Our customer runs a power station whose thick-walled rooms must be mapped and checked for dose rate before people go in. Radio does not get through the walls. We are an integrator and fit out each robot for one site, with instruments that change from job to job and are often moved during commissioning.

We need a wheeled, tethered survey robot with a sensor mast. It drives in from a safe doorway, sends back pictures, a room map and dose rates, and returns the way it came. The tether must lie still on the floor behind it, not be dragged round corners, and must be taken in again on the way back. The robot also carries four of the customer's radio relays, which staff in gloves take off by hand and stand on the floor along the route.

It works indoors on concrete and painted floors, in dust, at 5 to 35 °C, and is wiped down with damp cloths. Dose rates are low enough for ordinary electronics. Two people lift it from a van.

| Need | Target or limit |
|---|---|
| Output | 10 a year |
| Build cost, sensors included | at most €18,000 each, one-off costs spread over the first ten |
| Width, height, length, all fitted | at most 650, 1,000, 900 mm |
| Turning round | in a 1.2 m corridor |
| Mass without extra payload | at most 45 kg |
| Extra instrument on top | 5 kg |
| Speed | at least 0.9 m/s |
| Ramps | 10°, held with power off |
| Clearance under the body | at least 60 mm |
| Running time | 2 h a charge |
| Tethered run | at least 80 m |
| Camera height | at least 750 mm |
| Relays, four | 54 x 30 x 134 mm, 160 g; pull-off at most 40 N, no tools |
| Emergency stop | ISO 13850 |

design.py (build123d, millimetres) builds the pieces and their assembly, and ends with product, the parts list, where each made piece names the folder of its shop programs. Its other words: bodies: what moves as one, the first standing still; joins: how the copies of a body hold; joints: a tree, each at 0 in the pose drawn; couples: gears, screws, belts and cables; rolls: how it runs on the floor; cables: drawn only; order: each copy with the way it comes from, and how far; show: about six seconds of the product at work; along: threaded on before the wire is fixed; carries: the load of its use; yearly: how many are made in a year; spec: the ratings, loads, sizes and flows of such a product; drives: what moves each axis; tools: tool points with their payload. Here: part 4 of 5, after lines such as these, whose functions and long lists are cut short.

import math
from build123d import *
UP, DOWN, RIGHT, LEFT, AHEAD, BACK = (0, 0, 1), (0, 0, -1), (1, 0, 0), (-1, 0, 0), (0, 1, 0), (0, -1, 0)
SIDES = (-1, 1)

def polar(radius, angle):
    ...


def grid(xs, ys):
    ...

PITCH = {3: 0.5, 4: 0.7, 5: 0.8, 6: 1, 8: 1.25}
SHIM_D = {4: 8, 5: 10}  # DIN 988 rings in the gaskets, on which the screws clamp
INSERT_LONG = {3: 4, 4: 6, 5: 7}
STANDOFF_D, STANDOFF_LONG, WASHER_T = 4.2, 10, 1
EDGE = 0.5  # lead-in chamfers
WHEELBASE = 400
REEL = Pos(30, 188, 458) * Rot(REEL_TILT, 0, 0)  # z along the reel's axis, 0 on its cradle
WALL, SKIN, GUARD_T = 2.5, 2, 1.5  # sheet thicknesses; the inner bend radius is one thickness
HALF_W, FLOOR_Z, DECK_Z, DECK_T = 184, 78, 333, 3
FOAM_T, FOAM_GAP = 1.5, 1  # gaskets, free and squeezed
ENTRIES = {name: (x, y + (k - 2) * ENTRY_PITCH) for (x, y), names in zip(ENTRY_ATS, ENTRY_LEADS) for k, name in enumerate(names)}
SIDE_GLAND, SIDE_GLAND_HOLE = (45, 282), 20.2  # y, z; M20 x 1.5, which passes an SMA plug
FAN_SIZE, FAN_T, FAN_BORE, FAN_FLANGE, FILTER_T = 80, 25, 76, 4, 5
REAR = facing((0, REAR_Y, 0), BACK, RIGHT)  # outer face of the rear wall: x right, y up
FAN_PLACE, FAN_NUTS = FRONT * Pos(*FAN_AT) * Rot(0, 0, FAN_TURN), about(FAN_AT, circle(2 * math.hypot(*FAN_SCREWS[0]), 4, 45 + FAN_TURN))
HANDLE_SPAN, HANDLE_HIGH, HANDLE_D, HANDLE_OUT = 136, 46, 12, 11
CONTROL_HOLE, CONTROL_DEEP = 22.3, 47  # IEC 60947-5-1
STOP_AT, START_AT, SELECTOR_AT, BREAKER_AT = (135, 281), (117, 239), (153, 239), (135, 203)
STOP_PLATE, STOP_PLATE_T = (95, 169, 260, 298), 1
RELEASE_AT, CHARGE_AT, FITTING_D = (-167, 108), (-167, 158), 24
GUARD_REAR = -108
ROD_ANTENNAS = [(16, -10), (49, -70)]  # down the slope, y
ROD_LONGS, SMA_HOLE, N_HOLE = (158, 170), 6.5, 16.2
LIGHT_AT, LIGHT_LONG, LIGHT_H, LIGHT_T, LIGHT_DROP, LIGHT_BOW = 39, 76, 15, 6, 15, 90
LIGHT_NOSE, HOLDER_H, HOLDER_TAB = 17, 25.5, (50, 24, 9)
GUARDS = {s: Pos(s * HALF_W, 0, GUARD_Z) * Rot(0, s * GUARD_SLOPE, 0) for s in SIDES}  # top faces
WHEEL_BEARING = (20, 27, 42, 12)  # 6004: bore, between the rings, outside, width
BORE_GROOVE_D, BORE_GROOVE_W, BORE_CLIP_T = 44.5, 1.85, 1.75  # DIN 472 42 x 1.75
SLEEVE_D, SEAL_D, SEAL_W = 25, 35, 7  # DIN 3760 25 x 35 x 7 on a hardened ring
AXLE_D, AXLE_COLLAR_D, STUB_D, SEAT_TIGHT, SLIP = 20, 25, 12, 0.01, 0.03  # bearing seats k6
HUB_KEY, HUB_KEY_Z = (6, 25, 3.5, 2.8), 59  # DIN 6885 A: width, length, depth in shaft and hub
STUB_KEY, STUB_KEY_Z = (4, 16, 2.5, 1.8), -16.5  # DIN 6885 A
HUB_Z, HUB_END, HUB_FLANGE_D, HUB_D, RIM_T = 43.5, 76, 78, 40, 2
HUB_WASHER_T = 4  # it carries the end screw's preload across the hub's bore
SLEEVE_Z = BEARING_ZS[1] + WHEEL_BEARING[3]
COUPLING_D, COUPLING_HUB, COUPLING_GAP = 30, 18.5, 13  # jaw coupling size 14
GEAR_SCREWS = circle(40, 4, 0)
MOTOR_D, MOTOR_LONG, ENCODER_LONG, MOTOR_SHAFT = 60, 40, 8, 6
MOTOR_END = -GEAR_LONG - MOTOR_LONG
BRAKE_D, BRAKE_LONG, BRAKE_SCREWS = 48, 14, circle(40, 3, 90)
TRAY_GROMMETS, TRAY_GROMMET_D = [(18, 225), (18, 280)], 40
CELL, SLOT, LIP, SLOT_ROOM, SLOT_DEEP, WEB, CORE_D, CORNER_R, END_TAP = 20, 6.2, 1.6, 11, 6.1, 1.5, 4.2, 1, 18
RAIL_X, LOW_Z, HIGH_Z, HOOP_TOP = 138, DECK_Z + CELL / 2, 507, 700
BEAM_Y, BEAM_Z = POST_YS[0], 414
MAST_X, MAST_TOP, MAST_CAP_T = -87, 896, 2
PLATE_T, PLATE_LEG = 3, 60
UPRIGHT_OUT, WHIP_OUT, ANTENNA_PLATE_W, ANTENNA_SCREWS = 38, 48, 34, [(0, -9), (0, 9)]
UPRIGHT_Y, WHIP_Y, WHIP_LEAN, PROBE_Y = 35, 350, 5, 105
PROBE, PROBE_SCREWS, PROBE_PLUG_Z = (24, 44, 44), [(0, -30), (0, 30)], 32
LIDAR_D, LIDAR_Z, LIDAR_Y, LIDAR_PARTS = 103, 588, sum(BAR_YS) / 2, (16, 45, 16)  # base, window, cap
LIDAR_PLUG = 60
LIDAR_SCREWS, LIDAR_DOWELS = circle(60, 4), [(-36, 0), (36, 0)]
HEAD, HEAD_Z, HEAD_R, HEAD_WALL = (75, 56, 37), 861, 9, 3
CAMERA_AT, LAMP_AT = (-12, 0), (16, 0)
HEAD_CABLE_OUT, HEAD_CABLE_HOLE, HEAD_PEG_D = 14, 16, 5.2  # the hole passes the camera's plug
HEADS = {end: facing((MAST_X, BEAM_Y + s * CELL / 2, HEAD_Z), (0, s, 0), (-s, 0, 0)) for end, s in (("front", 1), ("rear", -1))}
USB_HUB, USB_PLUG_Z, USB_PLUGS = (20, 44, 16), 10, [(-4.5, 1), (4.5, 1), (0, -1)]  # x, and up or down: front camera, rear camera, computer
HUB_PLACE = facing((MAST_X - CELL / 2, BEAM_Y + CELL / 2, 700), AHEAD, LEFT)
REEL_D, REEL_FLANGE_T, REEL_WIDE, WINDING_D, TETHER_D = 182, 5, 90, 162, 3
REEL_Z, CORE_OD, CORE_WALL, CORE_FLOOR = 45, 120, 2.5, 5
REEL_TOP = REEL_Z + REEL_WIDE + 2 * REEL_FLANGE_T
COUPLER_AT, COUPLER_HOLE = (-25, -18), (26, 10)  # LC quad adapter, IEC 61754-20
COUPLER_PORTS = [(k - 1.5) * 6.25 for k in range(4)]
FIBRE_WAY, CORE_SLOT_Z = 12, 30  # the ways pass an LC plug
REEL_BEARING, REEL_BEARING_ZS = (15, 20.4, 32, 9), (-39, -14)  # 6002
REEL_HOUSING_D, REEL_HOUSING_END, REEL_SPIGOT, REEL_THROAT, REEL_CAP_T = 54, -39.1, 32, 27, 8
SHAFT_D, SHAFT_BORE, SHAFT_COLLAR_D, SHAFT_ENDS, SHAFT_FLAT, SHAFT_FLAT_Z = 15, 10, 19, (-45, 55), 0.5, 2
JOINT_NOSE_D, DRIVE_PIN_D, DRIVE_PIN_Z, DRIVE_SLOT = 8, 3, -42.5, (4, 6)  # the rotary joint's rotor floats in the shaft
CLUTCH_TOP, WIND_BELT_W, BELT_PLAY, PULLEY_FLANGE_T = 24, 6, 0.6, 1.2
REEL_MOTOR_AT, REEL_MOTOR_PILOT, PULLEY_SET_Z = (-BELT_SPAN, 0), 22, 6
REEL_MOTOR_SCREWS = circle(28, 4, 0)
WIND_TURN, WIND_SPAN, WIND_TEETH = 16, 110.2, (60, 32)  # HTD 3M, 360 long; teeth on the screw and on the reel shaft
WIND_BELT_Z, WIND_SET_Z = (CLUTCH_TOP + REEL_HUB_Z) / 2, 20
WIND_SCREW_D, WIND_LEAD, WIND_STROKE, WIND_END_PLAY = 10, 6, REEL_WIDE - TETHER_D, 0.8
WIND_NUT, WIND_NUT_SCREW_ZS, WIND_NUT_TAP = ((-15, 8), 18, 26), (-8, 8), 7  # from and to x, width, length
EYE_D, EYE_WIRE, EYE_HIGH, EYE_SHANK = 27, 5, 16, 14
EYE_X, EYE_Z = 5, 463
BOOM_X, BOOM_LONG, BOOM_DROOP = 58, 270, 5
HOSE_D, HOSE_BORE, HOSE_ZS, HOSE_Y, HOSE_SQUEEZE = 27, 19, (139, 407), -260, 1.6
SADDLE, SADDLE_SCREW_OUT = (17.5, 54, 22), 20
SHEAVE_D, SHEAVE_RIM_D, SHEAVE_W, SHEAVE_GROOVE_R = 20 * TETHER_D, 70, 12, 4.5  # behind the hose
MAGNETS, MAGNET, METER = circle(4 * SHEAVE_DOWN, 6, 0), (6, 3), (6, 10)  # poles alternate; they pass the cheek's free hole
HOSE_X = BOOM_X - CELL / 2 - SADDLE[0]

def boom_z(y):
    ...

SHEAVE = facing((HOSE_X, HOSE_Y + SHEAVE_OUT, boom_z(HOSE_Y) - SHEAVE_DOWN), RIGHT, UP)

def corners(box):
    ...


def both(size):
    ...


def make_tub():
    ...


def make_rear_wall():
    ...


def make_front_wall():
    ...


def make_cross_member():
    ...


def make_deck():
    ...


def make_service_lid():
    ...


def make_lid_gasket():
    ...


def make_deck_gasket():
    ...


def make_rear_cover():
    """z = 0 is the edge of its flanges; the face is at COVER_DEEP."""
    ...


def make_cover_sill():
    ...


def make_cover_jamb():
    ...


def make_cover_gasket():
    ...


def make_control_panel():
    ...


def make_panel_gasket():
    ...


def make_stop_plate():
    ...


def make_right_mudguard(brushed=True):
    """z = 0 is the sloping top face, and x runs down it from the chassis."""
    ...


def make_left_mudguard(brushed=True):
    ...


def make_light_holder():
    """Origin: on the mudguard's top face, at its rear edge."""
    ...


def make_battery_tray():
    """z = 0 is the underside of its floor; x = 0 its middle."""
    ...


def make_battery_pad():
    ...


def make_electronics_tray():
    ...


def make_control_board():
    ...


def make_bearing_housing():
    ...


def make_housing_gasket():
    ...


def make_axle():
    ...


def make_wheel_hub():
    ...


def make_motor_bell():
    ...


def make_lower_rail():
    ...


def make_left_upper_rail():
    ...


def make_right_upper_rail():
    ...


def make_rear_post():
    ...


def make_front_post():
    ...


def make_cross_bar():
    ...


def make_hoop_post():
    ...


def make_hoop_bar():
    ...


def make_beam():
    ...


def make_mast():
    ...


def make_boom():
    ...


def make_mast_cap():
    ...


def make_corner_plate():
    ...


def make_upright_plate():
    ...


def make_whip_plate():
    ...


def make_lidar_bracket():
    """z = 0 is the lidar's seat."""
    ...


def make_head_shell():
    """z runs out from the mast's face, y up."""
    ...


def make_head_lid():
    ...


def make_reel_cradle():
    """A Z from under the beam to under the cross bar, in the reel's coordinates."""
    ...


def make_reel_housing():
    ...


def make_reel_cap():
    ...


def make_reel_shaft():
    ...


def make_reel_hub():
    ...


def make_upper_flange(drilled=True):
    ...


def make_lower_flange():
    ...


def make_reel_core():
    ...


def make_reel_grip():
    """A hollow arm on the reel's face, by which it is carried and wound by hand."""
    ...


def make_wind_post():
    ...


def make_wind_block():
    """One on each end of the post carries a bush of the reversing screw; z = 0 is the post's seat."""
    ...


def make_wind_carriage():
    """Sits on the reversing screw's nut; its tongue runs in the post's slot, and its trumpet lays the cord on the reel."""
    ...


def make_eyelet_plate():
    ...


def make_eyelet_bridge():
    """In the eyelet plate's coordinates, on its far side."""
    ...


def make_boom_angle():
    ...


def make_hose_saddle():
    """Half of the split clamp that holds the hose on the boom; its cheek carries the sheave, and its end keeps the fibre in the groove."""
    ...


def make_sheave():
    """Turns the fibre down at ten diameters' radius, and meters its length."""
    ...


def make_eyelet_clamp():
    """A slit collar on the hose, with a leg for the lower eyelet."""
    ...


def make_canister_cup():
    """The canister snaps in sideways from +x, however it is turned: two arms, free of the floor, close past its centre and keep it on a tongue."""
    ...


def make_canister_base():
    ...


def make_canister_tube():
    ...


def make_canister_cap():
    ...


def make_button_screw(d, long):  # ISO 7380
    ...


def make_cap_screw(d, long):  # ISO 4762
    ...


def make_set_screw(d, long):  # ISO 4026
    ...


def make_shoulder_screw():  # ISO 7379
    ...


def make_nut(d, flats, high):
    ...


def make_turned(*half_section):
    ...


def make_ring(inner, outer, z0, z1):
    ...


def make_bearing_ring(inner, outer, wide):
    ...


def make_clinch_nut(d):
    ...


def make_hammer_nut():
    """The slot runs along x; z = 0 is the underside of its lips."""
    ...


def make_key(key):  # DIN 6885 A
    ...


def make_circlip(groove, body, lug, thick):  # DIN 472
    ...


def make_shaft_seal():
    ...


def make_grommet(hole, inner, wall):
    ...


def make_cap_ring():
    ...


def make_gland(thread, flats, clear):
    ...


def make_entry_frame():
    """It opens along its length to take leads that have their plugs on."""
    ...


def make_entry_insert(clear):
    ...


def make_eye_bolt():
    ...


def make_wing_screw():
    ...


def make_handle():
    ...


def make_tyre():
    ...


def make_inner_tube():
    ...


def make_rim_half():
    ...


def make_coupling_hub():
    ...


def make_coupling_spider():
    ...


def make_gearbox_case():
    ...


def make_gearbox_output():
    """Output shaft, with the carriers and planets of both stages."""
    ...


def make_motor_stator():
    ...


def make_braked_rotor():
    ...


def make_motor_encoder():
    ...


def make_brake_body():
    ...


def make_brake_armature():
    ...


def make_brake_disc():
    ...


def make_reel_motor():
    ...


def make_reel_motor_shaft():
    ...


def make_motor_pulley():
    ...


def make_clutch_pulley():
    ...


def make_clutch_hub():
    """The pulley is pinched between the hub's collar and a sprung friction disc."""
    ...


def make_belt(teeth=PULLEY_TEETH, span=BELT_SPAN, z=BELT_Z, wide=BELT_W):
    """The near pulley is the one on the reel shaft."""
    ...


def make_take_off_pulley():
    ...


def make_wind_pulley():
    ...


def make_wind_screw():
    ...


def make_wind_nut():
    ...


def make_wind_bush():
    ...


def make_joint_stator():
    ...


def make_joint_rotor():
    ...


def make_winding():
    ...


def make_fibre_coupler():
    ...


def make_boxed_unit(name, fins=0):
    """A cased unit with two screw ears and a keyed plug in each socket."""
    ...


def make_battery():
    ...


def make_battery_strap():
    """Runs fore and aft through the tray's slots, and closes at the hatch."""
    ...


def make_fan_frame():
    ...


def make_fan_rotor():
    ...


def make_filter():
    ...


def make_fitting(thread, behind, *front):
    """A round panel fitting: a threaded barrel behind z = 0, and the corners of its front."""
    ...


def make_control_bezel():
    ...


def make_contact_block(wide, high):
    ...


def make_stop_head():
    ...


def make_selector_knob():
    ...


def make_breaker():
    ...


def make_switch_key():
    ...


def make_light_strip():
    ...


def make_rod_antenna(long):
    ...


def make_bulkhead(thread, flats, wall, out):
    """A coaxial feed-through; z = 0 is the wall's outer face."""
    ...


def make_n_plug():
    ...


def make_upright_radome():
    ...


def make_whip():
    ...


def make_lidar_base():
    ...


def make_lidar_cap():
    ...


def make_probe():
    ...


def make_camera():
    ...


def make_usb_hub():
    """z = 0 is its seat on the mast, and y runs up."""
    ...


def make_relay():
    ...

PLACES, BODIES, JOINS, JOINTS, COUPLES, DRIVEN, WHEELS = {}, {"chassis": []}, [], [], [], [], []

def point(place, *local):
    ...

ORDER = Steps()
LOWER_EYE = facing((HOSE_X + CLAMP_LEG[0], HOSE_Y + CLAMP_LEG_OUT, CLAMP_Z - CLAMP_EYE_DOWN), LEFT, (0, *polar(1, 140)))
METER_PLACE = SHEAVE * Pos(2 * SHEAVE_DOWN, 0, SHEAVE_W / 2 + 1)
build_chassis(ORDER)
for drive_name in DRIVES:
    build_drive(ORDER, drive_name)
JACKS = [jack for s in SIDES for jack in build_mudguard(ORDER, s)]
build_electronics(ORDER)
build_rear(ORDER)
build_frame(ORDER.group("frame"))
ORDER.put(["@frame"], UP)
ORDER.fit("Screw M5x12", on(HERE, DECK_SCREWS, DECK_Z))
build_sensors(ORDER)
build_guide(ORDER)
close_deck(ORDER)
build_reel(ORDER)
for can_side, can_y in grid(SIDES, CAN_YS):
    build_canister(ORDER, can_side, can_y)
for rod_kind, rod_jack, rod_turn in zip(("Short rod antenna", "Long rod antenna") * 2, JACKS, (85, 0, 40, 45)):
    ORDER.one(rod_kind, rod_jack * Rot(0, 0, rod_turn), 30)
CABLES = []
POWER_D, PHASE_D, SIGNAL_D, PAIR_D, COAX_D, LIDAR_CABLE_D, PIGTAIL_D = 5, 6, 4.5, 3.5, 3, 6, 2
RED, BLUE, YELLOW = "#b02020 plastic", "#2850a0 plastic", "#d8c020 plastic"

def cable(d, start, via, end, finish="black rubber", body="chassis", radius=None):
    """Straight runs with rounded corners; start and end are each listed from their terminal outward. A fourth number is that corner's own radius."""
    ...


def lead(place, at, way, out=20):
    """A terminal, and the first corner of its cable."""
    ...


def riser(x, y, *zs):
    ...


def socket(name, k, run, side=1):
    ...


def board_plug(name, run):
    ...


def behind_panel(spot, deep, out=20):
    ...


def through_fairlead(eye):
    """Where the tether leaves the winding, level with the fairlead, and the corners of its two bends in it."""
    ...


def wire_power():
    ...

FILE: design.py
def wire_controls():
    for d, finish, run, one, other in (
        (PAIR_D, RED, 268, ("Fuse block", 5), ("Stop relay", 5)), (PAIR_D, RED, 262, ("Stop relay", 3), ("Contactor", 0)),
        (PAIR_D, YELLOW, 268, ("Stop relay", 2), ("Contactor", 1)), (PAIR_D, RED, 256, ("Fuse block", 7), ("Computer", 6)),
        (PAIR_D, RED, 250, ("Fuse block", 9), ("Converter", 4)), (PAIR_D, RED, 290, ("Converter", 0), ("Ethernet switch", 3)),
        (PAIR_D, RED, 282, ("Converter", 2), ("Router", 1)), (PAIR_D, RED, 244, ("Converter", 3), ("Fibre converter", 2)),
        (PAIR_D, RED, 234, ("Converter", 1), ("Lidar interface", 2)), (SIGNAL_D, BLUE, 255, ("Ethernet switch", 1), ("Computer", 3)),
        (SIGNAL_D, BLUE, 233, ("Ethernet switch", 2), ("Router", 0)), (SIGNAL_D, BLUE, 232, ("Ethernet switch", 5), ("Fibre converter", 0)),
        (SIGNAL_D, BLUE, 232, ("Ethernet switch", 4), ("Lidar interface", 0)),
    ):
        cable(d, socket(*one, run), [], socket(*other, run), finish)
    cable(PAIR_D, socket("Fuse block", 6, 284), [], board_plug("supply", 284), RED)
    cable(SIGNAL_D, socket("Stop relay", 4, 264), [], board_plug("stop", 264))
    cable(PAIR_D, socket("Computer", 0, 252), [], board_plug("computer", 252))
    cable(SIGNAL_D, behind_panel(STOP_AT, CONTROL_DEEP - STOP_PLATE_T, 60), [(80, 70, 296)], socket("Stop relay", 0, 296))
    cable(SIGNAL_D, behind_panel(START_AT, CONTROL_DEEP, 60), [(85, 118, 286)], socket("Stop relay", 1, 286))
    cable(PAIR_D, behind_panel(SELECTOR_AT, CONTROL_DEEP, 70), [(122, 120, 292)], board_plug("panel", 292))
    cable(SIGNAL_D, lead(REAR, (*RELEASE_AT, -22), DOWN), [(-146, -63, 258), (-146, 262, 258)], board_plug("release", 258))
    cable(PAIR_D, lead(FAN_PLACE, (FAN_SIZE / 2 - 0.2, 0, FAN_T / 2), RIGHT, 18), [(-19, 400, 285)], board_plug("fan", 285))
    for s, hand, router_sockets in zip(SIDES, ("left", "right"), ((5, 4), (7, 6))):
        top, (y, z) = GUARDS[s], SIDE_GLAND
        wall = lambda dy, dz, inside: [(s * (HALF_W + 38), y + dy, z + dz), (s * inside, y + dy, z + dz)]
        light = lead(top, (s * LIGHT_AT, GUARD_REAR - LIGHT_NOSE + LIGHT_T / 2, -LIGHT_DROP - 1), AHEAD, 80)
        cable(PAIR_D, light, wall(0, 3, 140) + [(s * 135, 175, z - 3)], board_plug(f"{hand} light", z - 3))
        for (x, along), dy, k in zip(ROD_ANTENNAS, both(5), router_sockets):
            jack = lead(top, (s * x, along, -GUARD_T - 12), DOWN, 16)
            cable(COAX_D, jack, wall(dy, -2, 158 + dy) + [(s * (158 + dy), 460 + 4 * dy, z - 8 + s * dy)], socket("Router", k, z - 8 + s * dy))


def wire_payload():
    deck = lambda name, high, run=300: riser(*ENTRIES[name], high, run)
    top, slot = HIGH_Z + CELL / 2, (MAST_X - CELL / 2, BEAM_Y + CELL / 2 - 3)
    plugs = [(x, s * (USB_HUB[1] / 2 + 1.5), USB_PLUG_Z) for x, s in USB_PLUGS]
    for head, plug, round_mast in zip(HEADS.values(), plugs, ([], [(-119, -22, 790), (-119, 2, 765)])):
        cable(SIGNAL_D, lead(head, (CAMERA_AT[0], -6, HEAD_CABLE_OUT), BACK, 40), round_mast, lead(HUB_PLACE, plug, AHEAD, 16.5))
        cable(COAX_D, [point(head, CAMERA_AT[0] + 5, 0, HEAD_CABLE_OUT)], [], [point(head, LAMP_AT[0] - 8, 0, HEAD_CABLE_OUT)])
    cable(SIGNAL_D, lead(HUB_PLACE, plugs[2], BACK, 18), riser(*slot, 630, 460) + [(slot[0], 15, 440), (-95, 30, 375), (-100, 100, 372)] + deck("head", 380) + [(-125, 190, 300)], socket("Computer", 1, 300))
    lidar = lead(Pos(0, LIDAR_Y, LIDAR_Z), (-LIDAR_D / 2 - LIDAR_PLUG, 0, LIDAR_PARTS[0] / 2), LEFT, 18)
    cable(LIDAR_CABLE_D, lidar, [(-144, 338, 560), (-112, 324, 520), (-108, 320, 470)] + deck("lidar", 410, 298), socket("Lidar interface", 1, 296))
    left, right = [lead(Pos(s * RAIL_X, PROBE_Y, top), (0, PROBE[1] / 2 + 1.5, PROBE_PLUG_Z), AHEAD) for s in SIDES]
    slack = [(-154, 165, 535), (-154, 165, 480), (-120, 110, 400), (-112, 50, 380), (-60, 40, 345), (10, 90, 358), (-20, 160, 368)]
    cable(PAIR_D, left, slack + deck("left probe", 372, 311) + [(-70, 230, 311)], socket("Computer", 2, 305))
    slack = [(166, 165, 556), (166, 170, 520), (150, 165, 485), (118, 150, 482), (128, 110, 375), (60, 70, 362), (30, 130, 366)]
    cable(PAIR_D, right, slack + deck("right probe", 374, 312), socket("Computer", 4, 312))
    upright = riser(RAIL_X + UPRIGHT_OUT, UPRIGHT_Y, top - 12, 486)
    cable(COAX_D, upright, [(122, 60, 486), (116, 60, 380), (112, 186, 380), (108, 186, 476)] + deck("antenna", 476) + [(120, 260, 300)], socket("Router", 3, 300))
    whip = lead(Pos(-RAIL_X - WHIP_OUT, WHIP_Y), (0, 6.35, LOW_Z + 1), AHEAD, 30)
    cable(COAX_D, whip, [(-170, 392, 368), (-124, 380, 368), (-122, 270, 368)] + deck("whip", 368, 317), socket("Router", 2, 317))
    cable(SIGNAL_D, lead(REEL, (*REEL_MOTOR_AT, -PLATE_T - 109), DOWN, 20), [(-74, 280, 362), (-74, 235, 374)] + deck("reel", 374, 298), board_plug("reel", 298))
    joint = lead(REEL, (0, 0, REEL_HOUSING_END - REEL_CAP_T - 40), DOWN, 25)
    cable(TETHER_D, joint, deck("fibre", 376, 286), socket("Fibre converter", 1, 266), radius=15)
    on_boom = [(BOOM_X - CELL / 2 + x, y, boom_z(y)) for x, y in ((-4, -160), (3, -135), (3, -95), (-5, -72))]
    cable(COAX_D, lead(METER_PLACE, (0, -METER[0] / 2, METER[1] - 3), BACK, 14), on_boom + [(43, -45, 370), (80, 60, 370)] + deck("meter", 370, 317), board_plug("meter", 317))

    plug = lambda z, way: lead(REEL, (COUPLER_AT[0] + COUPLER_PORTS[1], COUPLER_AT[1], REEL_TOP + z), way, 16)
    cable(PIGTAIL_D, [point(REEL, 0, 0, z) for z in (DRIVE_PIN_Z + 5, REEL_TOP + 40)], [], plug(24, UP), body="reel", radius=15)
    inner_end = lead(REEL, (CORE_OD / 2, 0, REEL_Z + REEL_FLANGE_T + CORE_SLOT_Z), polar(1, 225), 40)
    cable(TETHER_D, inner_end, [point(REEL, -15, -32, REEL_TOP - 62)], plug(-26, DOWN), body="reel", radius=20)

    # The tether is drawn as far as the floor and travels with the chassis; in use it stays where it was laid
    eye, wheel, r = Vector(EYE_X, -40, EYE_Z), SHEAVE.position, SHEAVE_D / 2 + 2
    slope = math.atan2(eye.Z - wheel.Z, eye.Y - wheel.Y) - math.asin(r / math.hypot(eye.Z - wheel.Z, eye.Y - wheel.Y))
    drop = (wheel.X + 1.8, wheel.Y - r)
    eyes = [(EYE_X, 8, EYE_Z), tuple(eye), (*drop, wheel.Z + r * math.tan(math.pi / 4 - slope / 2), r), (*drop, 225), point(LOWER_EYE, 0, 26, EYE_HIGH), point(LOWER_EYE, 0, -14, EYE_HIGH)]
    trail = [(-24, -258, 130), (-32, -262, 98), (-8, -268, 73), (74, -280, 48), (164, -300, 17), (220, -330, TETHER_D / 2), (275, -345, TETHER_D / 2)]
    cable(TETHER_D, through_fairlead(eyes[0]), eyes + trail, [], radius=20)
    for spot in CABLES[-1]["through"][:7]:  # its start and its two bends in the fairlead travel with the carriage
        spot[0] = "wind carriage"
    tie_x, tie_z = HOSE_X + HOSE_D / 2, boom_z(HOSE_Y) - SADDLE[2] / 2
    cable(TETHER_D, riser(tie_x, HOSE_Y - 15, tie_z, tie_z - 8), riser(tie_x + 16, HOSE_Y - 15, 354, 320), [(tie_x, HOSE_Y, 308)], "#c8606c plastic")  # the hose's safety cord


wire_power()
wire_controls()
wire_payload()


# ======== Piece list

SHEET, BAR, EXTRUDED = "aluminium 5052-H32", "aluminium 6061-T6", "aluminium 6063-T6"
BLACK, DARK, BARE, STAINLESS, PLASTIC, GREY, RUBBER = "#171717 paint", "#3c3c3e paint", "aluminium", "stainless steel", "#1b1b1b plastic", "grey plastic", "black rubber"
ANODISED = "black anodised"
WHEEL_UNIT = "pneumatic wheel 3.00-4, 250 x 82, zigzag tread, on a pressed split rim"
GEARMOTOR = "brushless motor 24 V 100 W with Hall sensors, 1024-line encoder and planetary gearbox 36:1"
COUPLING = "jaw coupling size 14, long hubs, keyed 12 mm bores, 98 Shore A"
BRAKE = "slim spring-applied holding brake 0.5 N m, 24 V 7 W, 6 mm bore with flat"
REEL_MOTOR = "planetary gear motor 36 mm, 24 V, 300 rpm, 0.6 N m, encoder"
CLUTCH = "friction slip hub 1 N m, bore 15, with timing pulley HTD 3M, 30 teeth"
WIND_SCREW = "self-reversing lead screw (diamond screw) 10 x 6, stroke 87, stainless, journals 6, with plastic-lined nut and hardened pawl"
ROTARY_JOINT = "single-channel fibre-optic rotary joint with drive pin and LC/APC pigtails"
FAN = "axial fan 80 x 25, 24 V 2.4 W"
STOP_BUTTON = "emergency stop button, 22 mm, 40 mm latching head, 2 NC"
START_BUTTON = "lit push button, 22 mm, red, 24 V, 1 NO"
SELECTOR = "selector switch, 22 mm, two latching positions, 1 NO"
KEY_SWITCH = "key switch 12 mm, 24 V 1 A, with key"
RELEASE_BUTTON = "sealed latching push button, 16 mm, red, 24 V 3 A, 2 NO"
CABLE_ENTRY = "split cable entry frame for a 112 x 24 cut-out, with five slit inserts, cables 3 to 6.5 mm, IP54"
UPRIGHT, WHIP = "omni antenna 2.4 GHz, N plug", "whip antenna 868 MHz, N plug"
LIDAR = "32-beam 3D lidar 12 V 10 W"


def made(folder, material, finish):
    return {"folder": folder, "material": material, "finish": finish}


def bought(name, material, finish, grams, threads=(), **more):
    return {"bought": name, "material": material, "finish": finish, "grams": grams, **({"threads": threads} if threads else {}), **more}


def tapped(d, z0, z1, spots=((0, 0),), pitch=None):
    return [{"male": False, "d": d, "pitch": pitch or PITCH[d], "from": [x, y, z0], "to": [x, y, z1]} for x, y in spots]


def cross_tapped(d, x0, x1, z):
    return [{"male": False, "d": d, "pitch": PITCH[d], "from": [x0, 0, z], "to": [x1, 0, z]}]


def threaded(d, pitch, z0, z1):
    return [{"male": True, "d": d, "pitch": pitch, "from": [0, 0, z0], "to": [0, 0, z1]}]


PIECES = {
    "Tub": made("tub", SHEET, BLACK),
    "Rear wall": made("rear_wall", SHEET, BLACK),
    "Front wall": made("front_wall", SHEET, BLACK),
    "Cross member": made("cross_member", SHEET, BLACK),
    "Deck": made("deck", SHEET, BLACK),
    "Service lid": made("service_lid", SHEET, BLACK),
    "Rear cover": made("rear_cover", SHEET, BLACK),
    "Control panel": made("control_panel", SHEET, BLACK),
    "Left mudguard": made("left_mudguard", SHEET, BLACK),
    "Right mudguard": made("right_mudguard", SHEET, BLACK),
    "Reel cradle": made("reel_cradle", SHEET, BLACK),
    "Lidar bracket": made("lidar_bracket", SHEET, BLACK),
    "Corner plate": made("corner_plate", SHEET, ANODISED),
    "Eyelet plate": made("eyelet_plate", SHEET, ANODISED),
    "Battery tray": made("battery_tray", SHEET, BARE),
    "Electronics tray": made("electronics_tray", SHEET, BARE),
    "Upright plate": made("upright_plate", SHEET, BARE),
    "Whip plate": made("whip_plate", SHEET, BARE),
    "Cover sill": made("cover_sill", BAR, ANODISED),
    "Cover jamb": made("cover_jamb", BAR, ANODISED),
    "Bearing housing": made("bearing_housing", BAR, "dark grey anodised"),
    "Motor bell": made("motor_bell", BAR, BARE),
    "Wheel hub": made("wheel_hub", BAR, ANODISED),
    "Reel housing": made("reel_housing", BAR, BARE),
    "Reel cap": made("reel_cap", BAR, BARE),
    "Reel hub": made("reel_hub", BAR, BARE),
    "Axle": made("axle", "alloy steel 42CrMo4", "blackened steel"),
    "Reel shaft": made("reel_shaft", "stainless steel 304", "stainless steel"),
    "Lower rail": made("lower_rail", EXTRUDED, ANODISED),
    "Left upper rail": made("left_upper_rail", EXTRUDED, ANODISED),
    "Right upper rail": made("right_upper_rail", EXTRUDED, ANODISED),
    "Rear post": made("rear_post", EXTRUDED, ANODISED),
    "Front post": made("front_post", EXTRUDED, ANODISED),
    "Cross bar": made("cross_bar", EXTRUDED, ANODISED),
    "Hoop post": made("hoop_post", EXTRUDED, ANODISED),
    "Hoop bar": made("hoop_bar", EXTRUDED, ANODISED),
    "Beam": made("beam", EXTRUDED, ANODISED),
    "Mast": made("mast", EXTRUDED, ANODISED),
    "Boom": made("boom", EXTRUDED, ANODISED),
    "Boom angle": made("boom_angle", EXTRUDED, ANODISED),
    "Deck gasket": made("deck_gasket", "foam", "black rubber"),
    "Lid gasket": made("lid_gasket", "foam", "black rubber"),
    "Cover gasket": made("cover_gasket", "foam", "black rubber"),
    "Panel gasket": made("panel_gasket", "foam", "black rubber"),
    "Battery pad": made("battery_pad", "foam", "black rubber"),
    "Housing gasket": made("housing_gasket", "card", "card"),
    "Stop plate": made("stop_plate", "ABS", "#e8b422 plastic"),
    "Upper flange": made("upper_flange", "acetal (POM)", PLASTIC),
    "Lower flange": made("lower_flange", "acetal (POM)", PLASTIC),
    "Canister tube": made("canister_tube", "PVC", "#ece8ec plastic"),
    "Light holder": made("light_holder", "PA12", PLASTIC),
    "Mast cap": made("mast_cap", "PA12", PLASTIC),
    "Head shell": made("head_shell", "PA12", PLASTIC),
    "Head lid": made("head_lid", "PA12", PLASTIC),
    "Reel core": made("reel_core", "PA12", PLASTIC),
    "Reel grip": made("reel_grip", "PA12", PLASTIC),
    "Eyelet bridge": made("eyelet_bridge", "PA12", PLASTIC),
    "Hose saddle": made("hose_saddle", "PA12", PLASTIC),
    "Sheave": made("sheave", "PA12", PLASTIC),
    "Eyelet clamp": made("eyelet_clamp", "PA12", PLASTIC),
    "Canister cup": made("canister_cup", "PA12", PLASTIC),
    "Canister base": made("canister_base", "PA12", PLASTIC),
    "Canister cap": made("canister_cap", "PA12", PLASTIC),
    "Control board": made("control_board", "FR4", "green plastic"),
    "Wind post": made("wind_post", EXTRUDED, ANODISED),
    "Wind block": made("wind_block", "PA12", PLASTIC),
    "Wind carriage": made("wind_carriage", "PA12", PLASTIC),
    "Screw M3x8": {"bought": "ISO7380 M3x8", "finish": STAINLESS},
    "Screw M3x20": {"bought": "ISO7380 M3x20", "finish": STAINLESS},
    "Screw M4x8": {"bought": "ISO7380 M4x8", "finish": STAINLESS},
    "Screw M4x10": {"bought": "ISO7380 M4x10", "finish": STAINLESS},
    "Screw M4x12": {"bought": "ISO7380 M4x12", "finish": STAINLESS},
    "Screw M4x16": {"bought": "ISO7380 M4x16", "finish": STAINLESS},
    "Screw M4x30": {"bought": "ISO7380 M4x30", "finish": STAINLESS},
    "Screw M5x8": {"bought": "ISO7380 M5x8", "finish": STAINLESS},
    "Screw M5x10": {"bought": "ISO7380 M5x10", "finish": STAINLESS},
    "Screw M5x12": {"bought": "ISO7380 M5x12", "finish": STAINLESS},
    "Screw M5x25": {"bought": "ISO7380 M5x25", "finish": STAINLESS},
    "Screw M5x35": {"bought": "ISO7380 M5x35", "finish": STAINLESS},
    "Screw M5x40": {"bought": "ISO7380 M5x40", "finish": STAINLESS},
    "Cap screw M2x10": {"bought": "ISO4762 M2x10", "finish": STAINLESS},
    "Cap screw M4x10": {"bought": "ISO4762 M4x10", "finish": STAINLESS},
    "Cap screw M4x35": {"bought": "ISO4762 M4x35", "finish": STAINLESS},
    "Cap screw M4x45": {"bought": "ISO4762 M4x45", "finish": STAINLESS},
    "Cap screw M5x12": {"bought": "ISO4762 M5x12", "finish": STAINLESS},
    "Cap screw M5x25": {"bought": "ISO4762 M5x25", "finish": STAINLESS},
    "Cap screw M6x12": {"bought": "ISO4762 M6x12", "finish": STAINLESS},
    "Cap screw M6x20": {"bought": "ISO4762 M6x20", "finish": STAINLESS},
    "Cap screw M8x16": {"bought": "ISO4762 M8x16", "finish": STAINLESS},
    "Set screw M4x5": {"bought": "ISO4026 M4x5"},
    "Set screw M4x8": {"bought": "ISO4026 M4x8"},
    "Set screw M5x20": {"bought": "ISO4026 M5x20"},
    "Washer M3": {"bought": "ISO7089 M3", "finish": STAINLESS},
    "Nut M2": {"bought": "ISO4032 M2", "finish": STAINLESS},
    "Nut M4": {"bought": "ISO4032 M4", "finish": STAINLESS},
    "Nut M5": {"bought": "ISO4032 M5", "finish": STAINLESS},
    "Clinch nut M4": {"bought": "CLINCH M4"},
    "Clinch nut M5": {"bought": "CLINCH M5"},
    "Insert M3": {"bought": "INSERT M3x4"},
    "Insert M4": {"bought": "INSERT M4x6"},
    "Insert M5": {"bought": "INSERT M5x7"},
    "Standoff": {"bought": "STANDOFF M3x10"},
    "Stud": {"bought": "STUD M4x12", "finish": "blackened steel"},
    "Magnet": {"bought": "MAGNET 6x3"},
    "Bearing 6004 inner": {"bought": "BEARING 6004"},
    "Bearing 6004 outer": {"bought": "BEARING 6004"},
    "Bearing 6002 inner": {"bought": "BEARING 6002"},
    "Bearing 6002 outer": {"bought": "BEARING 6002"},
    "Hammer nut": bought("hammer nut with retaining spring for profile 20, slot 6, M5, steel", "mild steel", "zinc steel", 1, tapped(5, 1.3, -3.1)),
    "Shoulder screw": bought("shoulder screw 6 x 20, M5, ISO 7379, 12.9", "alloy steel 12.9", "blackened steel", 8.2, threaded(5, 0.8, -2.4, -9.5)),
    "Hub washer": bought("heavy washer M8, 30 x 4, hardened to 300 HV, zinc steel", "steel C45", "zinc steel", 20),
    "Grip washer": bought("large or penny washer ISO7093 M4, 12 x 1, zinc steel", "mild steel", "zinc steel", 0.8),
    "Key 6x6x25": bought("parallel key DIN6885 A 6 x 6 x 25, steel C45", "steel C45", "bright steel", 6.7),
    "Key 4x4x16": bought("parallel key DIN6885 A 4 x 4 x 16, steel C45", "steel C45", "bright steel", 1.9),
    "Bore circlip": bought("bore circlip DIN 472 42 x 1.75, groove 44.5 x 1.85", "spring steel", "blackened spring steel", 5.4, flexible=True),
    "Shaft seal": bought("rotary shaft seal 25 x 35 x 7, type AS, nbr", "rubber", RUBBER, 7),
    "Seal sleeve": bought("hardened and ground inner ring 20 x 25 x 12.5, corrosion-protected", "bearing steel 100Cr6", "bright steel", 17),
    "Tray grommet": bought("rubber grommet for a 40 mm hole, 40 x 32, 2 mm panel", "rubber", RUBBER, 5),
    "Head grommet": bought("slit rubber grommet for a 16 mm hole, cable 4.5 mm, 3 mm panel", "rubber", RUBBER, 2.2),
    "Gland M20": bought("cable gland M20 x 1.5 with slit three-hole insert, nylon, IP65", "pa6", PLASTIC, 10, threaded(20, 1.5, 0, -10)),
    "Entry frame": bought(CABLE_ENTRY, "pa6", PLASTIC, 60),
    "Entry insert": bought(CABLE_ENTRY, "TPE", RUBBER, 6),
    "Entry blank": bought(CABLE_ENTRY, "TPE", RUBBER, 7),
    "Sealing washer": bought("bonded sealing washer M5, 10 x 1, steel and NBR", "rubber NBR", "zinc steel", 0.3),
    "Shim M4": bought("shim washer DIN 988 4 x 8 x 1, stainless A2", "stainless steel", STAINLESS, 0.3),
    "Shim M5": bought("shim washer DIN 988 5 x 10 x 1, stainless A2", "stainless steel", STAINLESS, 0.5),
    "Cap ring": bought("O-ring 65 x 3, NBR 70", "rubber NBR", RUBBER, 1.9),
    "Locknut M16": bought("locknut M16 x 1.5, nylon", "pa6", PLASTIC, 1.4, tapped(16, 0, 5, pitch=1.5)),
    "Locknut M20": bought("locknut M20 x 1.5, nylon", "pa6", PLASTIC, 2, tapped(20, 0, 6, pitch=1.5)),
    "Panel nut M12": bought("panel nut M12 x 1, nickel brass", "brass", "nickel", 2, tapped(12, 0, 3, pitch=1)),
    "Ring nut": bought("ring nut M22 x 1.5 for panel controls", "pa6", GREY, 3, tapped(22, 0, 5, pitch=1.5)),
    "Eye bolt": bought("eye bolt M5, polished stainless A2", "stainless steel", STAINLESS, 15, threaded(5, 0.8, 0, -EYE_SHANK)),
    "Wing screw": bought("wing screw M5 x 50, stainless A2", "stainless steel", STAINLESS, 13, threaded(5, 0.8, 0, -50)),

    "Handle": bought("bow handle, 136 centres, M5, black aluminium", "aluminium", BLACK, 58, tapped(5, 0, 10, grid(both(HANDLE_SPAN), [0]))),
    "Guide hose": bought("braided silicone hose 19 x 27, cut to 268", "silicone", "#dcc4c8 plastic", 95),
    "Tyre": bought(WHEEL_UNIT, "rubber", RUBBER, 740),
    "Inner tube": bought(WHEEL_UNIT, "butyl rubber", RUBBER, 180),
    "Rim half": bought(WHEEL_UNIT, "aluminium", BARE, 97),
    "Coupling hub": bought(COUPLING, "aluminium", BARE, 33, cross_tapped(4, -COUPLING_D / 2, -STUB_D / 2, COUPLING_HUB / 2)),
    "Coupling spider": bought(COUPLING, "TPU", "red plastic", 6),
    "Gearbox case": bought(GEARMOTOR, "steel", "steel", 400, tapped(5, 0, -10, GEAR_SCREWS)),
    "Gearbox output": bought(GEARMOTOR, "steel", "steel", 220),
    "Motor stator": bought(GEARMOTOR, "steel", BLACK, 270),
    "Braked rotor": bought(GEARMOTOR, "steel", "steel", 133),
    "Motor encoder": bought(GEARMOTOR, "steel", "steel", 50, tapped(3, MOTOR_END - ENCODER_LONG, MOTOR_END - 1, [(x, -y) for x, y in BRAKE_SCREWS])),
    "Brake body": bought(BRAKE, "mild steel S235", "zinc steel", 100),
    "Brake armature": bought(BRAKE, "mild steel S235", "steel", 24),
    "Brake disc": bought(BRAKE, "aluminium", DARK, 8),
    "Reel motor": bought(REEL_MOTOR, "steel", "steel", 390, tapped(3, 0, -7, REEL_MOTOR_SCREWS)),
    "Reel motor shaft": bought(REEL_MOTOR, "steel C45", "steel", 11),
    "Motor pulley": bought("timing pulley HTD 3M, 24 teeth, for 9 mm belt, bore 8, one set screw", "aluminium 6061", BARE, 14, cross_tapped(4, 8, 4, PULLEY_SET_Z)),
    "Clutch pulley": bought(CLUTCH, "aluminium 6061", BARE, 9),
    "Clutch hub": bought(CLUTCH, "steel", "blackened steel", 53, cross_tapped(4, 15, SHAFT_D / 2, PULLEY_SET_Z)),
    "Belt": bought("timing belt HTD 3M, 9 wide, endless, 225 long", "rubber", RUBBER, 4.4, flexible=True),
    "Take-off pulley": bought("timing pulley HTD 3M, 32 teeth, for 6 mm belt, hubless, bore 15, one set screw", "aluminium 6061", BARE, 13, cross_tapped(4, 13.5, SHAFT_D / 2, WIND_BELT_Z)),
    "Wind pulley": bought("timing pulley HTD 3M, 60 teeth, for 6 mm belt, bore 10, one set screw", "aluminium 6061", ANODISED, 38, cross_tapped(4, 11, WIND_SCREW_D / 2, WIND_SET_Z)),
    "Wind belt": bought("timing belt HTD 3M, 6 wide, endless, 360 long", "rubber", RUBBER, 4.7, flexible=True),
    "Wind screw": bought(WIND_SCREW, "stainless steel", STAINLESS, 85),
    "Wind nut": bought(WIND_SCREW, "aluminium", ANODISED, 26, [thread for z in WIND_NUT_SCREW_ZS for thread in cross_tapped(3, WIND_NUT[0][0], WIND_NUT[0][0] + WIND_NUT_TAP, z)]),
    "Wind bush": bought("flanged plain bush 6 x 8 x 6, flange 12, plastic", "filled pa6 with solid lubricant", "dark grey plastic", 0.28),
    "Rotary joint stator": bought(ROTARY_JOINT, "stainless steel", STAINLESS, 45),
    "Rotary joint rotor": bought(ROTARY_JOINT, "stainless steel", STAINLESS, 14),
    "Fibre winding": bought("aramid-reinforced optical fibre cord, bend-insensitive G.657.B3, 3 mm, 100 m, LC/APC plugs", "TPU", RUBBER, 750),
    "Fibre coupler": bought("LC/APC quad fibre adapter with plugs and dust caps", "pbt", "#58c04a plastic", 12),
    "Battery": bought("LiFePO4 battery pack 25.6 V 20 Ah with BMS protection, thermistor and keyed plug", "ABS", "#24467c plastic", 4800),
    "Battery strap": bought("hook-and-loop webbing strap, 25 wide", "fabric", "black fabric", 18, flexible=True),
    "Stop relay": bought("two-channel safety relay 24 V with monitored reset, feedback loop and five outputs", "pa6", "yellow plastic", 120),
    "Contactor": bought("DC contactor 24 V coil, 100 A, with mirror contact", "pa6", PLASTIC, 180),
    "Fuse block": bought("blade fuse block 32 V 100 A with negative bus and fuses", "pbt", GREY, 150),
    "Converter": bought("DC-DC converter 24 V to 12 V, 60 W", "aluminium", BARE, 170),
    "Lidar interface": bought("lidar interface box, fused 12 V 3 A input, Ethernet port", "ABS", PLASTIC, 60),
    "Ethernet switch": bought("five-port gigabit Ethernet hub unit 12 V 3 W", "aluminium", "#3a5f8a paint", 140),
    "Fibre converter": bought("single-fibre gigabit media converter 12 V 3 W", "aluminium", DARK, 80),
    "Computer": bought("embedded computer 24 V 60 W, with one USB port rated 5 V 1.5 A", "aluminium", DARK, 800),
    "Router": bought("Wi-Fi and mesh radio router 12 V 12 W", "aluminium", BARE, 280),
    "Motor controller": bought("dual brushless motor controller 24 V, 2 x 20 A, CAN, with safe torque off and inrush limiter", "aluminium", "#a02020 paint", 280),
    "Inertial sensor": bought("inertial measurement unit 5 V, USB", "aluminium", "orange paint", 30),
    "Fan frame": bought(FAN, "pbt", PLASTIC, 44),
    "Fan rotor": bought(FAN, "pbt", GREY, 30),
    "Filter": bought("vent grille with dust filter, 80 mm", "ABS", PLASTIC, 20),
    "Stop bezel": bought(STOP_BUTTON, "pa6", PLASTIC, 12, threaded(22, 1.5, -1, -15)),
    "Stop head": bought(STOP_BUTTON, "pa6", "#c8202c plastic", 14),
    "Stop contacts": bought(STOP_BUTTON, "pa6", GREY, 28),
    "Start bezel": bought(START_BUTTON, "pa6", PLASTIC, 12, threaded(22, 1.5, -1, -15)),
    "Start button": bought(START_BUTTON, "pa6", "#ff4a30 plastic", 3),
    "Start contacts": bought(START_BUTTON, "pa6", GREY, 28),
    "Selector bezel": bought(SELECTOR, "pa6", PLASTIC, 12, threaded(22, 1.5, -1, -15)),
    "Selector knob": bought(SELECTOR, "pa6", PLASTIC, 7),
    "Selector contacts": bought(SELECTOR, "pa6", GREY, 28),
    "Breaker": bought("push-pull circuit breaker and isolator 40 A 32 V, 22 mm", "pa6", PLASTIC, 40, threaded(22, 1.5, -1, -44)),
    "Key switch": bought(KEY_SWITCH, "zinc", "nickel", 18, threaded(12, 1, -1, -28)),
    "Switch key": bought(KEY_SWITCH, "pa6", "#2c34a8 plastic", 9),
    "Release bezel": bought(RELEASE_BUTTON, "pa6", PLASTIC, 10, threaded(16, 1.5, -1, -22)),
    "Release button": bought(RELEASE_BUTTON, "pa6", "#c8202c plastic", 1),
    "Charge socket": bought("capped M12 T-coded charging socket, 63 V 12 A", "pa6", PLASTIC, 14, threaded(12, 1, -1, -18)),
    "Tail light": bought("red LED light strip in silicone, 24 V 1.5 W", "silicone", "#ff2a1a plastic", 9),
    "Short rod antenna": bought("paddle dipole antenna 2.4 and 5 GHz, SMA", "ABS", PLASTIC, 20, tapped(6.35, 4, 9, pitch=0.706)),
    "Long rod antenna": bought("paddle dipole antenna 700 to 2700 MHz, SMA", "ABS", PLASTIC, 22, tapped(6.35, 4, 9, pitch=0.706)),
    "SMA bulkhead": bought("SMA coaxial bulkhead, 1/4-36", "brass", "brass", 4, threaded(6.35, 0.706, -GUARD_T, 9)),
    "SMA nut": bought("SMA nut, 1/4-36", "brass", "brass", 0.6, tapped(6.35, 0, 2, pitch=0.706)),
    "N bulkhead": bought("N coaxial bulkhead, 5/8-24", "brass", "nickel", 30, threaded(15.875, 1.058, -PLATE_T, 18)),
    "N nut": bought("N nut, 5/8-24", "brass", "nickel", 5, tapped(15.875, 0, 3, pitch=1.058)),
    "Upright plug": bought(UPRIGHT, "brass", "nickel", 35, tapped(15.875, 7, 18, pitch=1.058)),
    "Upright antenna": bought(UPRIGHT, "ABS", PLASTIC, 45),
    "Whip plug": bought(WHIP, "brass", "nickel", 35, tapped(15.875, 7, 18, pitch=1.058)),
    "Whip antenna": bought(WHIP, "ABS", PLASTIC, 22),
    "Lidar base": bought(LIDAR, "aluminium", BARE, 260, tapped(4, 0, 8, LIDAR_SCREWS)),
    "Lidar window": bought(LIDAR, "PC", "#12304c plastic", 400),
    "Lidar cap": bought(LIDAR, "aluminium", "#dcdad6 paint", 120),
    "Lidar plug": bought(LIDAR, "pa6", PLASTIC, 20),
    "Dose probe": bought("gamma dose-rate probe 5 V, USB", "aluminium", BLACK, 80),
    "Meter sensor": bought("Hall speed and direction sensor 3.3 V, 6 x 10, with lead", "pbt", PLASTIC, 1),
    "Camera": bought("USB camera 5 V 1 W with M16 lens barrel and lamp output", "aluminium", BLACK, 45, threaded(16, 1.5, 0, 12)),
    "Mast lamp": bought("white LED spot lamp 5 V 2 W, M16", "aluminium", "white plastic", 18, threaded(16, 1.5, -1, -32)),
    "USB hub": bought("sealed two-port USB hub 5 V 1.5 A, with screw tabs", "aluminium", BLACK, 30),
    "Radio relay": bought("self-contained mesh radio node, 2.4 GHz, with its own protected supply", "ABS", GREY, 160),
}


def placed(piece, part):
    return [place * part for place in PLACES[piece]]


if __name__ == "__main__":
    assembly = Compound(children=[
        *placed("Tub", make_tub()),  # Tub
        *placed("Rear wall", make_rear_wall()),  # Rear wall
        *placed("Front wall", make_front_wall()),  # Front wall
        *placed("Cross member", make_cross_member()),  # Cross member
        *placed("Deck", make_deck()),  # Deck
        *placed("Service lid", make_service_lid()),  # Service lid
        *placed("Rear cover", make_rear_cover()),  # Rear cover
        *placed("Control panel", make_control_panel()),  # Control panel
        *placed("Left mudguard", make_left_mudguard()),  # Left mudguard
        *placed("Right mudguard", make_right_mudguard()),  # Right mudguard
        *placed("Reel cradle", make_reel_cradle()),  # Reel cradle
        *placed("Lidar bracket", make_lidar_bracket()),  # Lidar bracket
        *placed("Corner plate", make_corner_plate()),  # Corner plate
        *placed("Eyelet plate", make_eyelet_plate()),  # Eyelet plate
        *placed("Battery tray", make_battery_tray()),  # Battery tray
        *placed("Electronics tray", make_electronics_tray()),  # Electronics tray
        *placed("Upright plate", make_upright_plate()),  # Upright plate
        *placed("Whip plate", make_whip_plate()),  # Whip plate
        *placed("Cover sill", make_cover_sill()),  # Cover sill
        *placed("Cover jamb", make_cover_jamb()),  # Cover jamb
        *placed("Bearing housing", make_bearing_housing()),  # Bearing housing
        *placed("Motor bell", make_motor_bell()),  # Motor bell
        *placed("Wheel hub", make_wheel_hub()),  # Wheel hub
        *placed("Reel housing", make_reel_housing()),  # Reel housing
        *placed("Reel cap", make_reel_cap()),  # Reel cap
        *placed("Reel hub", make_reel_hub()),  # Reel hub
        *placed("Axle", make_axle()),  # Axle
        *placed("Reel shaft", make_reel_shaft()),  # Reel shaft
        *placed("Lower rail", make_lower_rail()),  # Lower rail
        *placed("Left upper rail", make_left_upper_rail()),  # Left upper rail
        *placed("Right upper rail", make_right_upper_rail()),  # Right upper rail
        *placed("Rear post", make_rear_post()),  # Rear post
        *placed("Front post", make_front_post()),  # Front post
        *placed("Cross bar", make_cross_bar()),  # Cross bar
        *placed("Hoop post", make_hoop_post()),  # Hoop post
        *placed("Hoop bar", make_hoop_bar()),  # Hoop bar
        *placed("Beam", make_beam()),  # Beam
        *placed("Mast", make_mast()),  # Mast
        *placed("Boom", make_boom()),  # Boom
        *placed("Boom angle", make_boom_angle()),  # Boom angle
        *placed("Deck gasket", make_deck_gasket()),  # Deck gasket
        *placed("Lid gasket", make_lid_gasket()),  # Lid gasket
        *placed("Cover gasket", make_cover_gasket()),  # Cover gasket
        *placed("Panel gasket", make_panel_gasket()),  # Panel gasket
        *placed("Battery pad", make_battery_pad()),  # Battery pad
        *placed("Housing gasket", make_housing_gasket()),  # Housing gasket
        *placed("Stop plate", make_stop_plate()),  # Stop plate
        *placed("Upper flange", make_upper_flange()),  # Upper flange
        *placed("Lower flange", make_lower_flange()),  # Lower flange
        *placed("Canister tube", make_canister_tube()),  # Canister tube
        *placed("Light holder", make_light_holder()),  # Light holder
        *placed("Mast cap", make_mast_cap()),  # Mast cap
        *placed("Head shell", make_head_shell()),  # Head shell
        *placed("Head lid", make_head_lid()),  # Head lid
        *placed("Reel core", make_reel_core()),  # Reel core
        *placed("Reel grip", make_reel_grip()),  # Reel grip
        *placed("Eyelet bridge", make_eyelet_bridge()),  # Eyelet bridge
        *placed("Hose saddle", make_hose_saddle()),  # Hose saddle
        *placed("Sheave", make_sheave()),  # Sheave
        *placed("Eyelet clamp", make_eyelet_clamp()),  # Eyelet clamp
        *placed("Canister cup", make_canister_cup()),  # Canister cup
        *placed("Canister base", make_canister_base()),  # Canister base
        *placed("Canister cap", make_canister_cap()),  # Canister cap
        *placed("Control board", make_control_board()),  # Control board
        *placed("Wind post", make_wind_post()),  # Wind post
        *placed("Wind block", make_wind_block()),  # Wind block
        *placed("Wind carriage", make_wind_carriage()),  # Wind carriage
        *placed("Screw M3x8", make_button_screw(3, 8)),  # Screw M3x8
        *placed("Screw M3x20", make_button_screw(3, 20)),  # Screw M3x20
        *placed("Screw M4x8", make_button_screw(4, 8)),  # Screw M4x8
        *placed("Screw M4x10", make_button_screw(4, 10)),  # Screw M4x10
        *placed("Screw M4x12", make_button_screw(4, 12)),  # Screw M4x12
        *placed("Screw M4x16", make_button_screw(4, 16)),  # Screw M4x16
        *placed("Screw M4x30", make_button_screw(4, 30)),  # Screw M4x30
        *placed("Screw M5x8", make_button_screw(5, 8)),  # Screw M5x8
        *placed("Screw M5x10", make_button_screw(5, 10)),  # Screw M5x10
        *placed("Screw M5x12", make_button_screw(5, 12)),  # Screw M5x12
        *placed("Screw M5x25", make_button_screw(5, 25)),  # Screw M5x25
        *placed("Screw M5x35", make_button_screw(5, 35)),  # Screw M5x35
        *placed("Screw M5x40", make_button_screw(5, 40)),  # Screw M5x40
        *placed("Cap screw M2x10", make_cap_screw(2, 10)),  # Cap screw M2x10
        *placed("Cap screw M4x10", make_cap_screw(4, 10)),  # Cap screw M4x10
        *placed("Cap screw M4x35", make_cap_screw(4, 35)),  # Cap screw M4x35
        *placed("Cap screw M4x45", make_cap_screw(4, 45)),  # Cap screw M4x45
        *placed("Cap screw M5x12", make_cap_screw(5, 12)),  # Cap screw M5x12
        *placed("Cap screw M5x25", make_cap_screw(5, 25)),  # Cap screw M5x25
        *placed("Cap screw M6x12", make_cap_screw(6, 12)),  # Cap screw M6x12
        *placed("Cap screw M6x20", make_cap_screw(6, 20)),  # Cap screw M6x20
        *placed("Cap screw M8x16", make_cap_screw(8, 16)),  # Cap screw M8x16
        *placed("Set screw M4x5", make_set_screw(4, 5)),  # Set screw M4x5
        *placed("Set screw M4x8", make_set_screw(4, 8)),  # Set screw M4x8
        *placed("Set screw M5x20", make_set_screw(5, 20)),  # Set screw M5x20
        *placed("Washer M3", make_ring(3.2, 7, 0, 0.5)),  # Washer M3
        *placed("Nut M2", make_nut(2, 4, 1.6)),  # Nut M2
        *placed("Nut M4", make_nut(4, 7, 3.2)),  # Nut M4
        *placed("Nut M5", make_nut(5, 8, 4.7)),  # Nut M5
        *placed("Clinch nut M4", make_clinch_nut(4)),  # Clinch nut M4
        *placed("Clinch nut M5", make_clinch_nut(5)),  # Clinch nut M5
        *placed("Insert M3", make_ring(3, 4, -INSERT_LONG[3], 0)),  # Insert M3
        *placed("Insert M4", make_ring(4, 5, -INSERT_LONG[4], 0)),  # Insert M4
        *placed("Insert M5", make_ring(5, 6, -INSERT_LONG[5], 0)),  # Insert M5
        *placed("Standoff", make_ring(3, STANDOFF_D, 0, STANDOFF_LONG)),  # Standoff
        *placed("Stud", make_turned((0, 0), (2, 0), (2, 12, 0.48), (0, 12))),  # Stud
        *placed("Magnet", make_turned((0, 0), (MAGNET[0] / 2, 0, 0.2), (MAGNET[0] / 2, MAGNET[1], 0.2), (0, MAGNET[1]))),  # Magnet
        *placed("Bearing 6004 inner", make_bearing_ring(*WHEEL_BEARING[:2], WHEEL_BEARING[3])),  # Bearing 6004 inner
        *placed("Bearing 6004 outer", make_bearing_ring(WHEEL_BEARING[1] + 0.1, *WHEEL_BEARING[2:])),  # Bearing 6004 outer
        *placed("Bearing 6002 inner", make_bearing_ring(*REEL_BEARING[:2], REEL_BEARING[3])),  # Bearing 6002 inner
        *placed("Bearing 6002 outer", make_bearing_ring(REEL_BEARING[1] + 0.1, *REEL_BEARING[2:])),  # Bearing 6002 outer
        *placed("Hammer nut", make_hammer_nut()),  # Hammer nut
        *placed("Shoulder screw", make_shoulder_screw()),  # Shoulder screw
        *placed("Hub washer", make_ring(8.4, 30, 0, HUB_WASHER_T)),  # Hub washer
        *placed("Grip washer", make_ring(4.3, 12, 0, WASHER_T)),  # Grip washer
        *placed("Key 6x6x25", make_key(HUB_KEY)),  # Key 6x6x25
        *placed("Key 4x4x16", make_key(STUB_KEY)),  # Key 4x4x16
        *placed("Bore circlip", make_circlip(BORE_GROOVE_D, 37.5, 18.4, BORE_CLIP_T)),  # Bore circlip
        *placed("Shaft seal", make_shaft_seal()),  # Shaft seal
        *placed("Seal sleeve", make_turned((AXLE_D / 2, 0, 0.3), (SLEEVE_D / 2, 0, 0.3), (SLEEVE_D / 2, HUB_Z - SLEEVE_Z, EDGE), (AXLE_D / 2, HUB_Z - SLEEVE_Z, 0.3))),  # Seal sleeve
        *placed("Tray grommet", make_grommet(TRAY_GROMMET_D, 32, SKIN)),  # Tray grommet
        *placed("Head grommet", make_grommet(HEAD_CABLE_HOLE, SIGNAL_D, HEAD_WALL)),  # Head grommet
        *placed("Gland M20", make_gland(20, 24, 13)),  # Gland M20
        *placed("Entry frame", make_entry_frame()),  # Entry frame
        *placed("Entry insert", make_entry_insert(6.5)),  # Entry insert
        *placed("Entry blank", make_entry_insert(0)),  # Entry blank
        *placed("Sealing washer", make_ring(5, 10, 0, WASHER_T)),  # Sealing washer
        *placed("Shim M4", make_ring(4.1, SHIM_D[4], 0, FOAM_GAP)),  # Shim M4
        *placed("Shim M5", make_ring(5.1, SHIM_D[5], 0, FOAM_GAP)),  # Shim M5
        *placed("Cap ring", make_cap_ring()),  # Cap ring
        *placed("Locknut M16", make_nut(16, 22, 5)),  # Locknut M16
        *placed("Locknut M20", make_nut(20, 26, 6)),  # Locknut M20
        *placed("Panel nut M12", make_nut(12, 15, 3)),  # Panel nut M12
        *placed("Ring nut", make_ring(22, 28, 0, 5)),  # Ring nut
        *placed("Eye bolt", make_eye_bolt()),  # Eye bolt
        *placed("Wing screw", make_wing_screw()),  # Wing screw
        *placed("Handle", make_handle()),  # Handle
        *placed("Guide hose", make_ring(HOSE_BORE, HOSE_D, *HOSE_ZS)),  # Guide hose
        *placed("Tyre", make_tyre()),  # Tyre
        *placed("Inner tube", make_inner_tube()),  # Inner tube
        *placed("Rim half", make_rim_half()),  # Rim half
        *placed("Coupling hub", make_coupling_hub()),  # Coupling hub
        *placed("Coupling spider", make_coupling_spider()),  # Coupling spider
        *placed("Gearbox case", make_gearbox_case()),  # Gearbox case
        *placed("Gearbox output", make_gearbox_output()),  # Gearbox output
        *placed("Motor stator", make_motor_stator()),  # Motor stator
        *placed("Braked rotor", make_braked_rotor()),  # Braked rotor
        *placed("Motor encoder", make_motor_encoder()),  # Motor encoder
        *placed("Brake body", make_brake_body()),  # Brake body
        *placed("Brake armature", make_brake_armature()),  # Brake armature
        *placed("Brake disc", make_brake_disc()),  # Brake disc
        *placed("Reel motor", make_reel_motor()),  # Reel motor
        *placed("Reel motor shaft", make_reel_motor_shaft()),  # Reel motor shaft
        *placed("Motor pulley", make_motor_pulley()),  # Motor pulley
        *placed("Clutch pulley", make_clutch_pulley()),  # Clutch pulley
        *placed("Clutch hub", make_clutch_hub()),  # Clutch hub
        *placed("Belt", make_belt()),  # Belt
        *placed("Take-off pulley", make_take_off_pulley()),  # Take-off pulley
        *placed("Wind pulley", make_wind_pulley()),  # Wind pulley
        *placed("Wind belt", make_belt(WIND_TEETH, WIND_SPAN, WIND_BELT_Z, WIND_BELT_W)),  # Wind belt
        *placed("Wind screw", make_wind_screw()),  # Wind screw
        *placed("Wind nut", make_wind_nut()),  # Wind nut
        *placed("Wind bush", make_wind_bush()),  # Wind bush
        *placed("Rotary joint stator", make_joint_stator()),  # Rotary joint stator
        *placed("Rotary joint rotor", make_joint_rotor()),  # Rotary joint rotor
        *placed("Fibre winding", make_winding()),  # Fibre winding
        *placed("Fibre coupler", make_fibre_coupler()),  # Fibre coupler
        *placed("Battery", make_battery()),  # Battery
        *placed("Battery strap", make_battery_strap()),  # Battery strap
        *placed("Stop relay", make_boxed_unit("Stop relay")),  # Stop relay
        *placed("Contactor", make_boxed_unit("Contactor")),  # Contactor
        *placed("Fuse block", make_boxed_unit("Fuse block")),  # Fuse block
        *placed("Converter", make_boxed_unit("Converter", 10)),  # Converter
        *placed("Lidar interface", make_boxed_unit("Lidar interface")),  # Lidar interface
        *placed("Ethernet switch", make_boxed_unit("Ethernet switch")),  # Ethernet switch
        *placed("Fibre converter", make_boxed_unit("Fibre converter")),  # Fibre converter
        *placed("Computer", make_boxed_unit("Computer", 18)),  # Computer
        *placed("Router", make_boxed_unit("Router")),  # Router
        *placed("Motor controller", make_boxed_unit("Motor controller", 14)),  # Motor controller
        *placed("Inertial sensor", make_boxed_unit("Inertial sensor")),  # Inertial sensor
        *placed("Fan frame", make_fan_frame()),  # Fan frame
        *placed("Fan rotor", make_fan_rotor()),  # Fan rotor
        *placed("Filter", make_filter()),  # Filter
        *placed("Stop bezel", make_control_bezel()),  # Stop bezel
        *placed("Stop head", make_stop_head()),  # Stop head
        *placed("Stop contacts", make_contact_block(38, 20)),  # Stop contacts
        *placed("Start bezel", make_control_bezel()),  # Start bezel
        *placed("Start button", make_turned((0, 5.5), (11.25, 5.5), (11.25, 11.5, 1), (0, 11.5))),  # Start button
        *placed("Start contacts", make_contact_block(29, 38)),  # Start contacts
        *placed("Selector bezel", make_control_bezel()),  # Selector bezel
        *placed("Selector knob", make_selector_knob()),  # Selector knob
        *placed("Selector contacts", make_contact_block(20, 38)),  # Selector contacts
        *placed("Breaker", make_breaker()),  # Breaker
        *placed("Key switch", make_fitting(12, 28, (7.5, 0), (7.5, 5.5, 1), (3, 5.5), (3, -12), (0, -12))),  # Key switch
        *placed("Switch key", make_switch_key()),  # Switch key
        *placed("Release bezel", make_fitting(16, 22, (FITTING_D / 2, 0), (FITTING_D / 2, 6, 1.5), (7.05, 6), (7.05, 0.5), (0, 0.5))),  # Release bezel
        *placed("Release button", make_turned((0, 3.5), (7, 3.5), (7, 9, 2), (0, 9))),  # Release button
        *placed("Charge socket", make_fitting(12, 18, (FITTING_D / 2, 0), (FITTING_D / 2, 10, 1.5), (4, 10), (4, 13, 1.5), (0, 13))),  # Charge socket
        *placed("Tail light", make_light_strip()),  # Tail light
        *placed("Short rod antenna", make_rod_antenna(ROD_LONGS[0])),  # Short rod antenna
        *placed("Long rod antenna", make_rod_antenna(ROD_LONGS[1])),  # Long rod antenna
        *placed("SMA bulkhead", make_bulkhead(6.35, 8, GUARD_T, 9)),  # SMA bulkhead
        *placed("SMA nut", make_nut(6.35, 9, 2)),  # SMA nut
        *placed("N bulkhead", make_bulkhead(15.875, 20, PLATE_T, 18)),  # N bulkhead
        *placed("N nut", make_nut(15.875, 22, 3)),  # N nut
        *placed("Upright plug", make_n_plug()),  # Upright plug
        *placed("Upright antenna", make_upright_radome()),  # Upright antenna
        *placed("Whip plug", make_n_plug()),  # Whip plug
        *placed("Whip antenna", make_whip()),  # Whip antenna
        *placed("Lidar base", make_lidar_base()),  # Lidar base
        *placed("Lidar window", make_turned(*corners((0, LIDAR_D / 2 - 1.5, LIDAR_PARTS[0], sum(LIDAR_PARTS[:2]))))),  # Lidar window
        *placed("Lidar cap", make_lidar_cap()),  # Lidar cap
        *placed("Lidar plug", make_turned((0, 0), (6, 0), (6, 42, 1), (4, 42), (4, 50), (5, 50), (5, LIDAR_PLUG, 1), (0, LIDAR_PLUG))),  # Lidar plug
        *placed("Dose probe", make_probe()),  # Dose probe
        *placed("Meter sensor", make_turned((0, 0), (METER[0] / 2, 0, 0.3), (METER[0] / 2, METER[1], 0.3), (0, METER[1]))),  # Meter sensor
        *placed("Camera", make_camera()),  # Camera
        *placed("Mast lamp", make_fitting(16, 32, (11, 0), (11, 5, 1), (8, 5), (0, 7))),  # Mast lamp
        *placed("USB hub", make_usb_hub()),  # USB hub
        *placed("Radio relay", make_relay()),  # Radio relay
    ])

SHOW_RUN = 700
SHOW_PAYOUT = round(math.degrees(SHOW_RUN / (WINDING_D / 2)))  # the reel pays out at ground speed
SHOW_METERED = round(math.degrees(2 * SHOW_RUN / (SHEAVE_D + TETHER_D)))

product = {
    "name": "Tethered survey robot with sensor mast",
    "yearly": 10,
    "pieces": PIECES,
    "bodies": BODIES,
    "joins": JOINS,  # screws in metal get medium threadlocker, which seals those through the chassis; it isn't listed
    "joints": JOINTS,
    "couples": COUPLES,
    "drives": DRIVEN,
    "rolls": {"along": list(AHEAD), "wheels": WHEELS},
    "tools": [{"on": "Service lid-1", "at": [0, WHEELBASE, DECK_Z + FOAM_GAP + SKIN], "payload_kg": 5}],
    "carries": [{"on": ["Service lid-1"], "newtons": 50}],
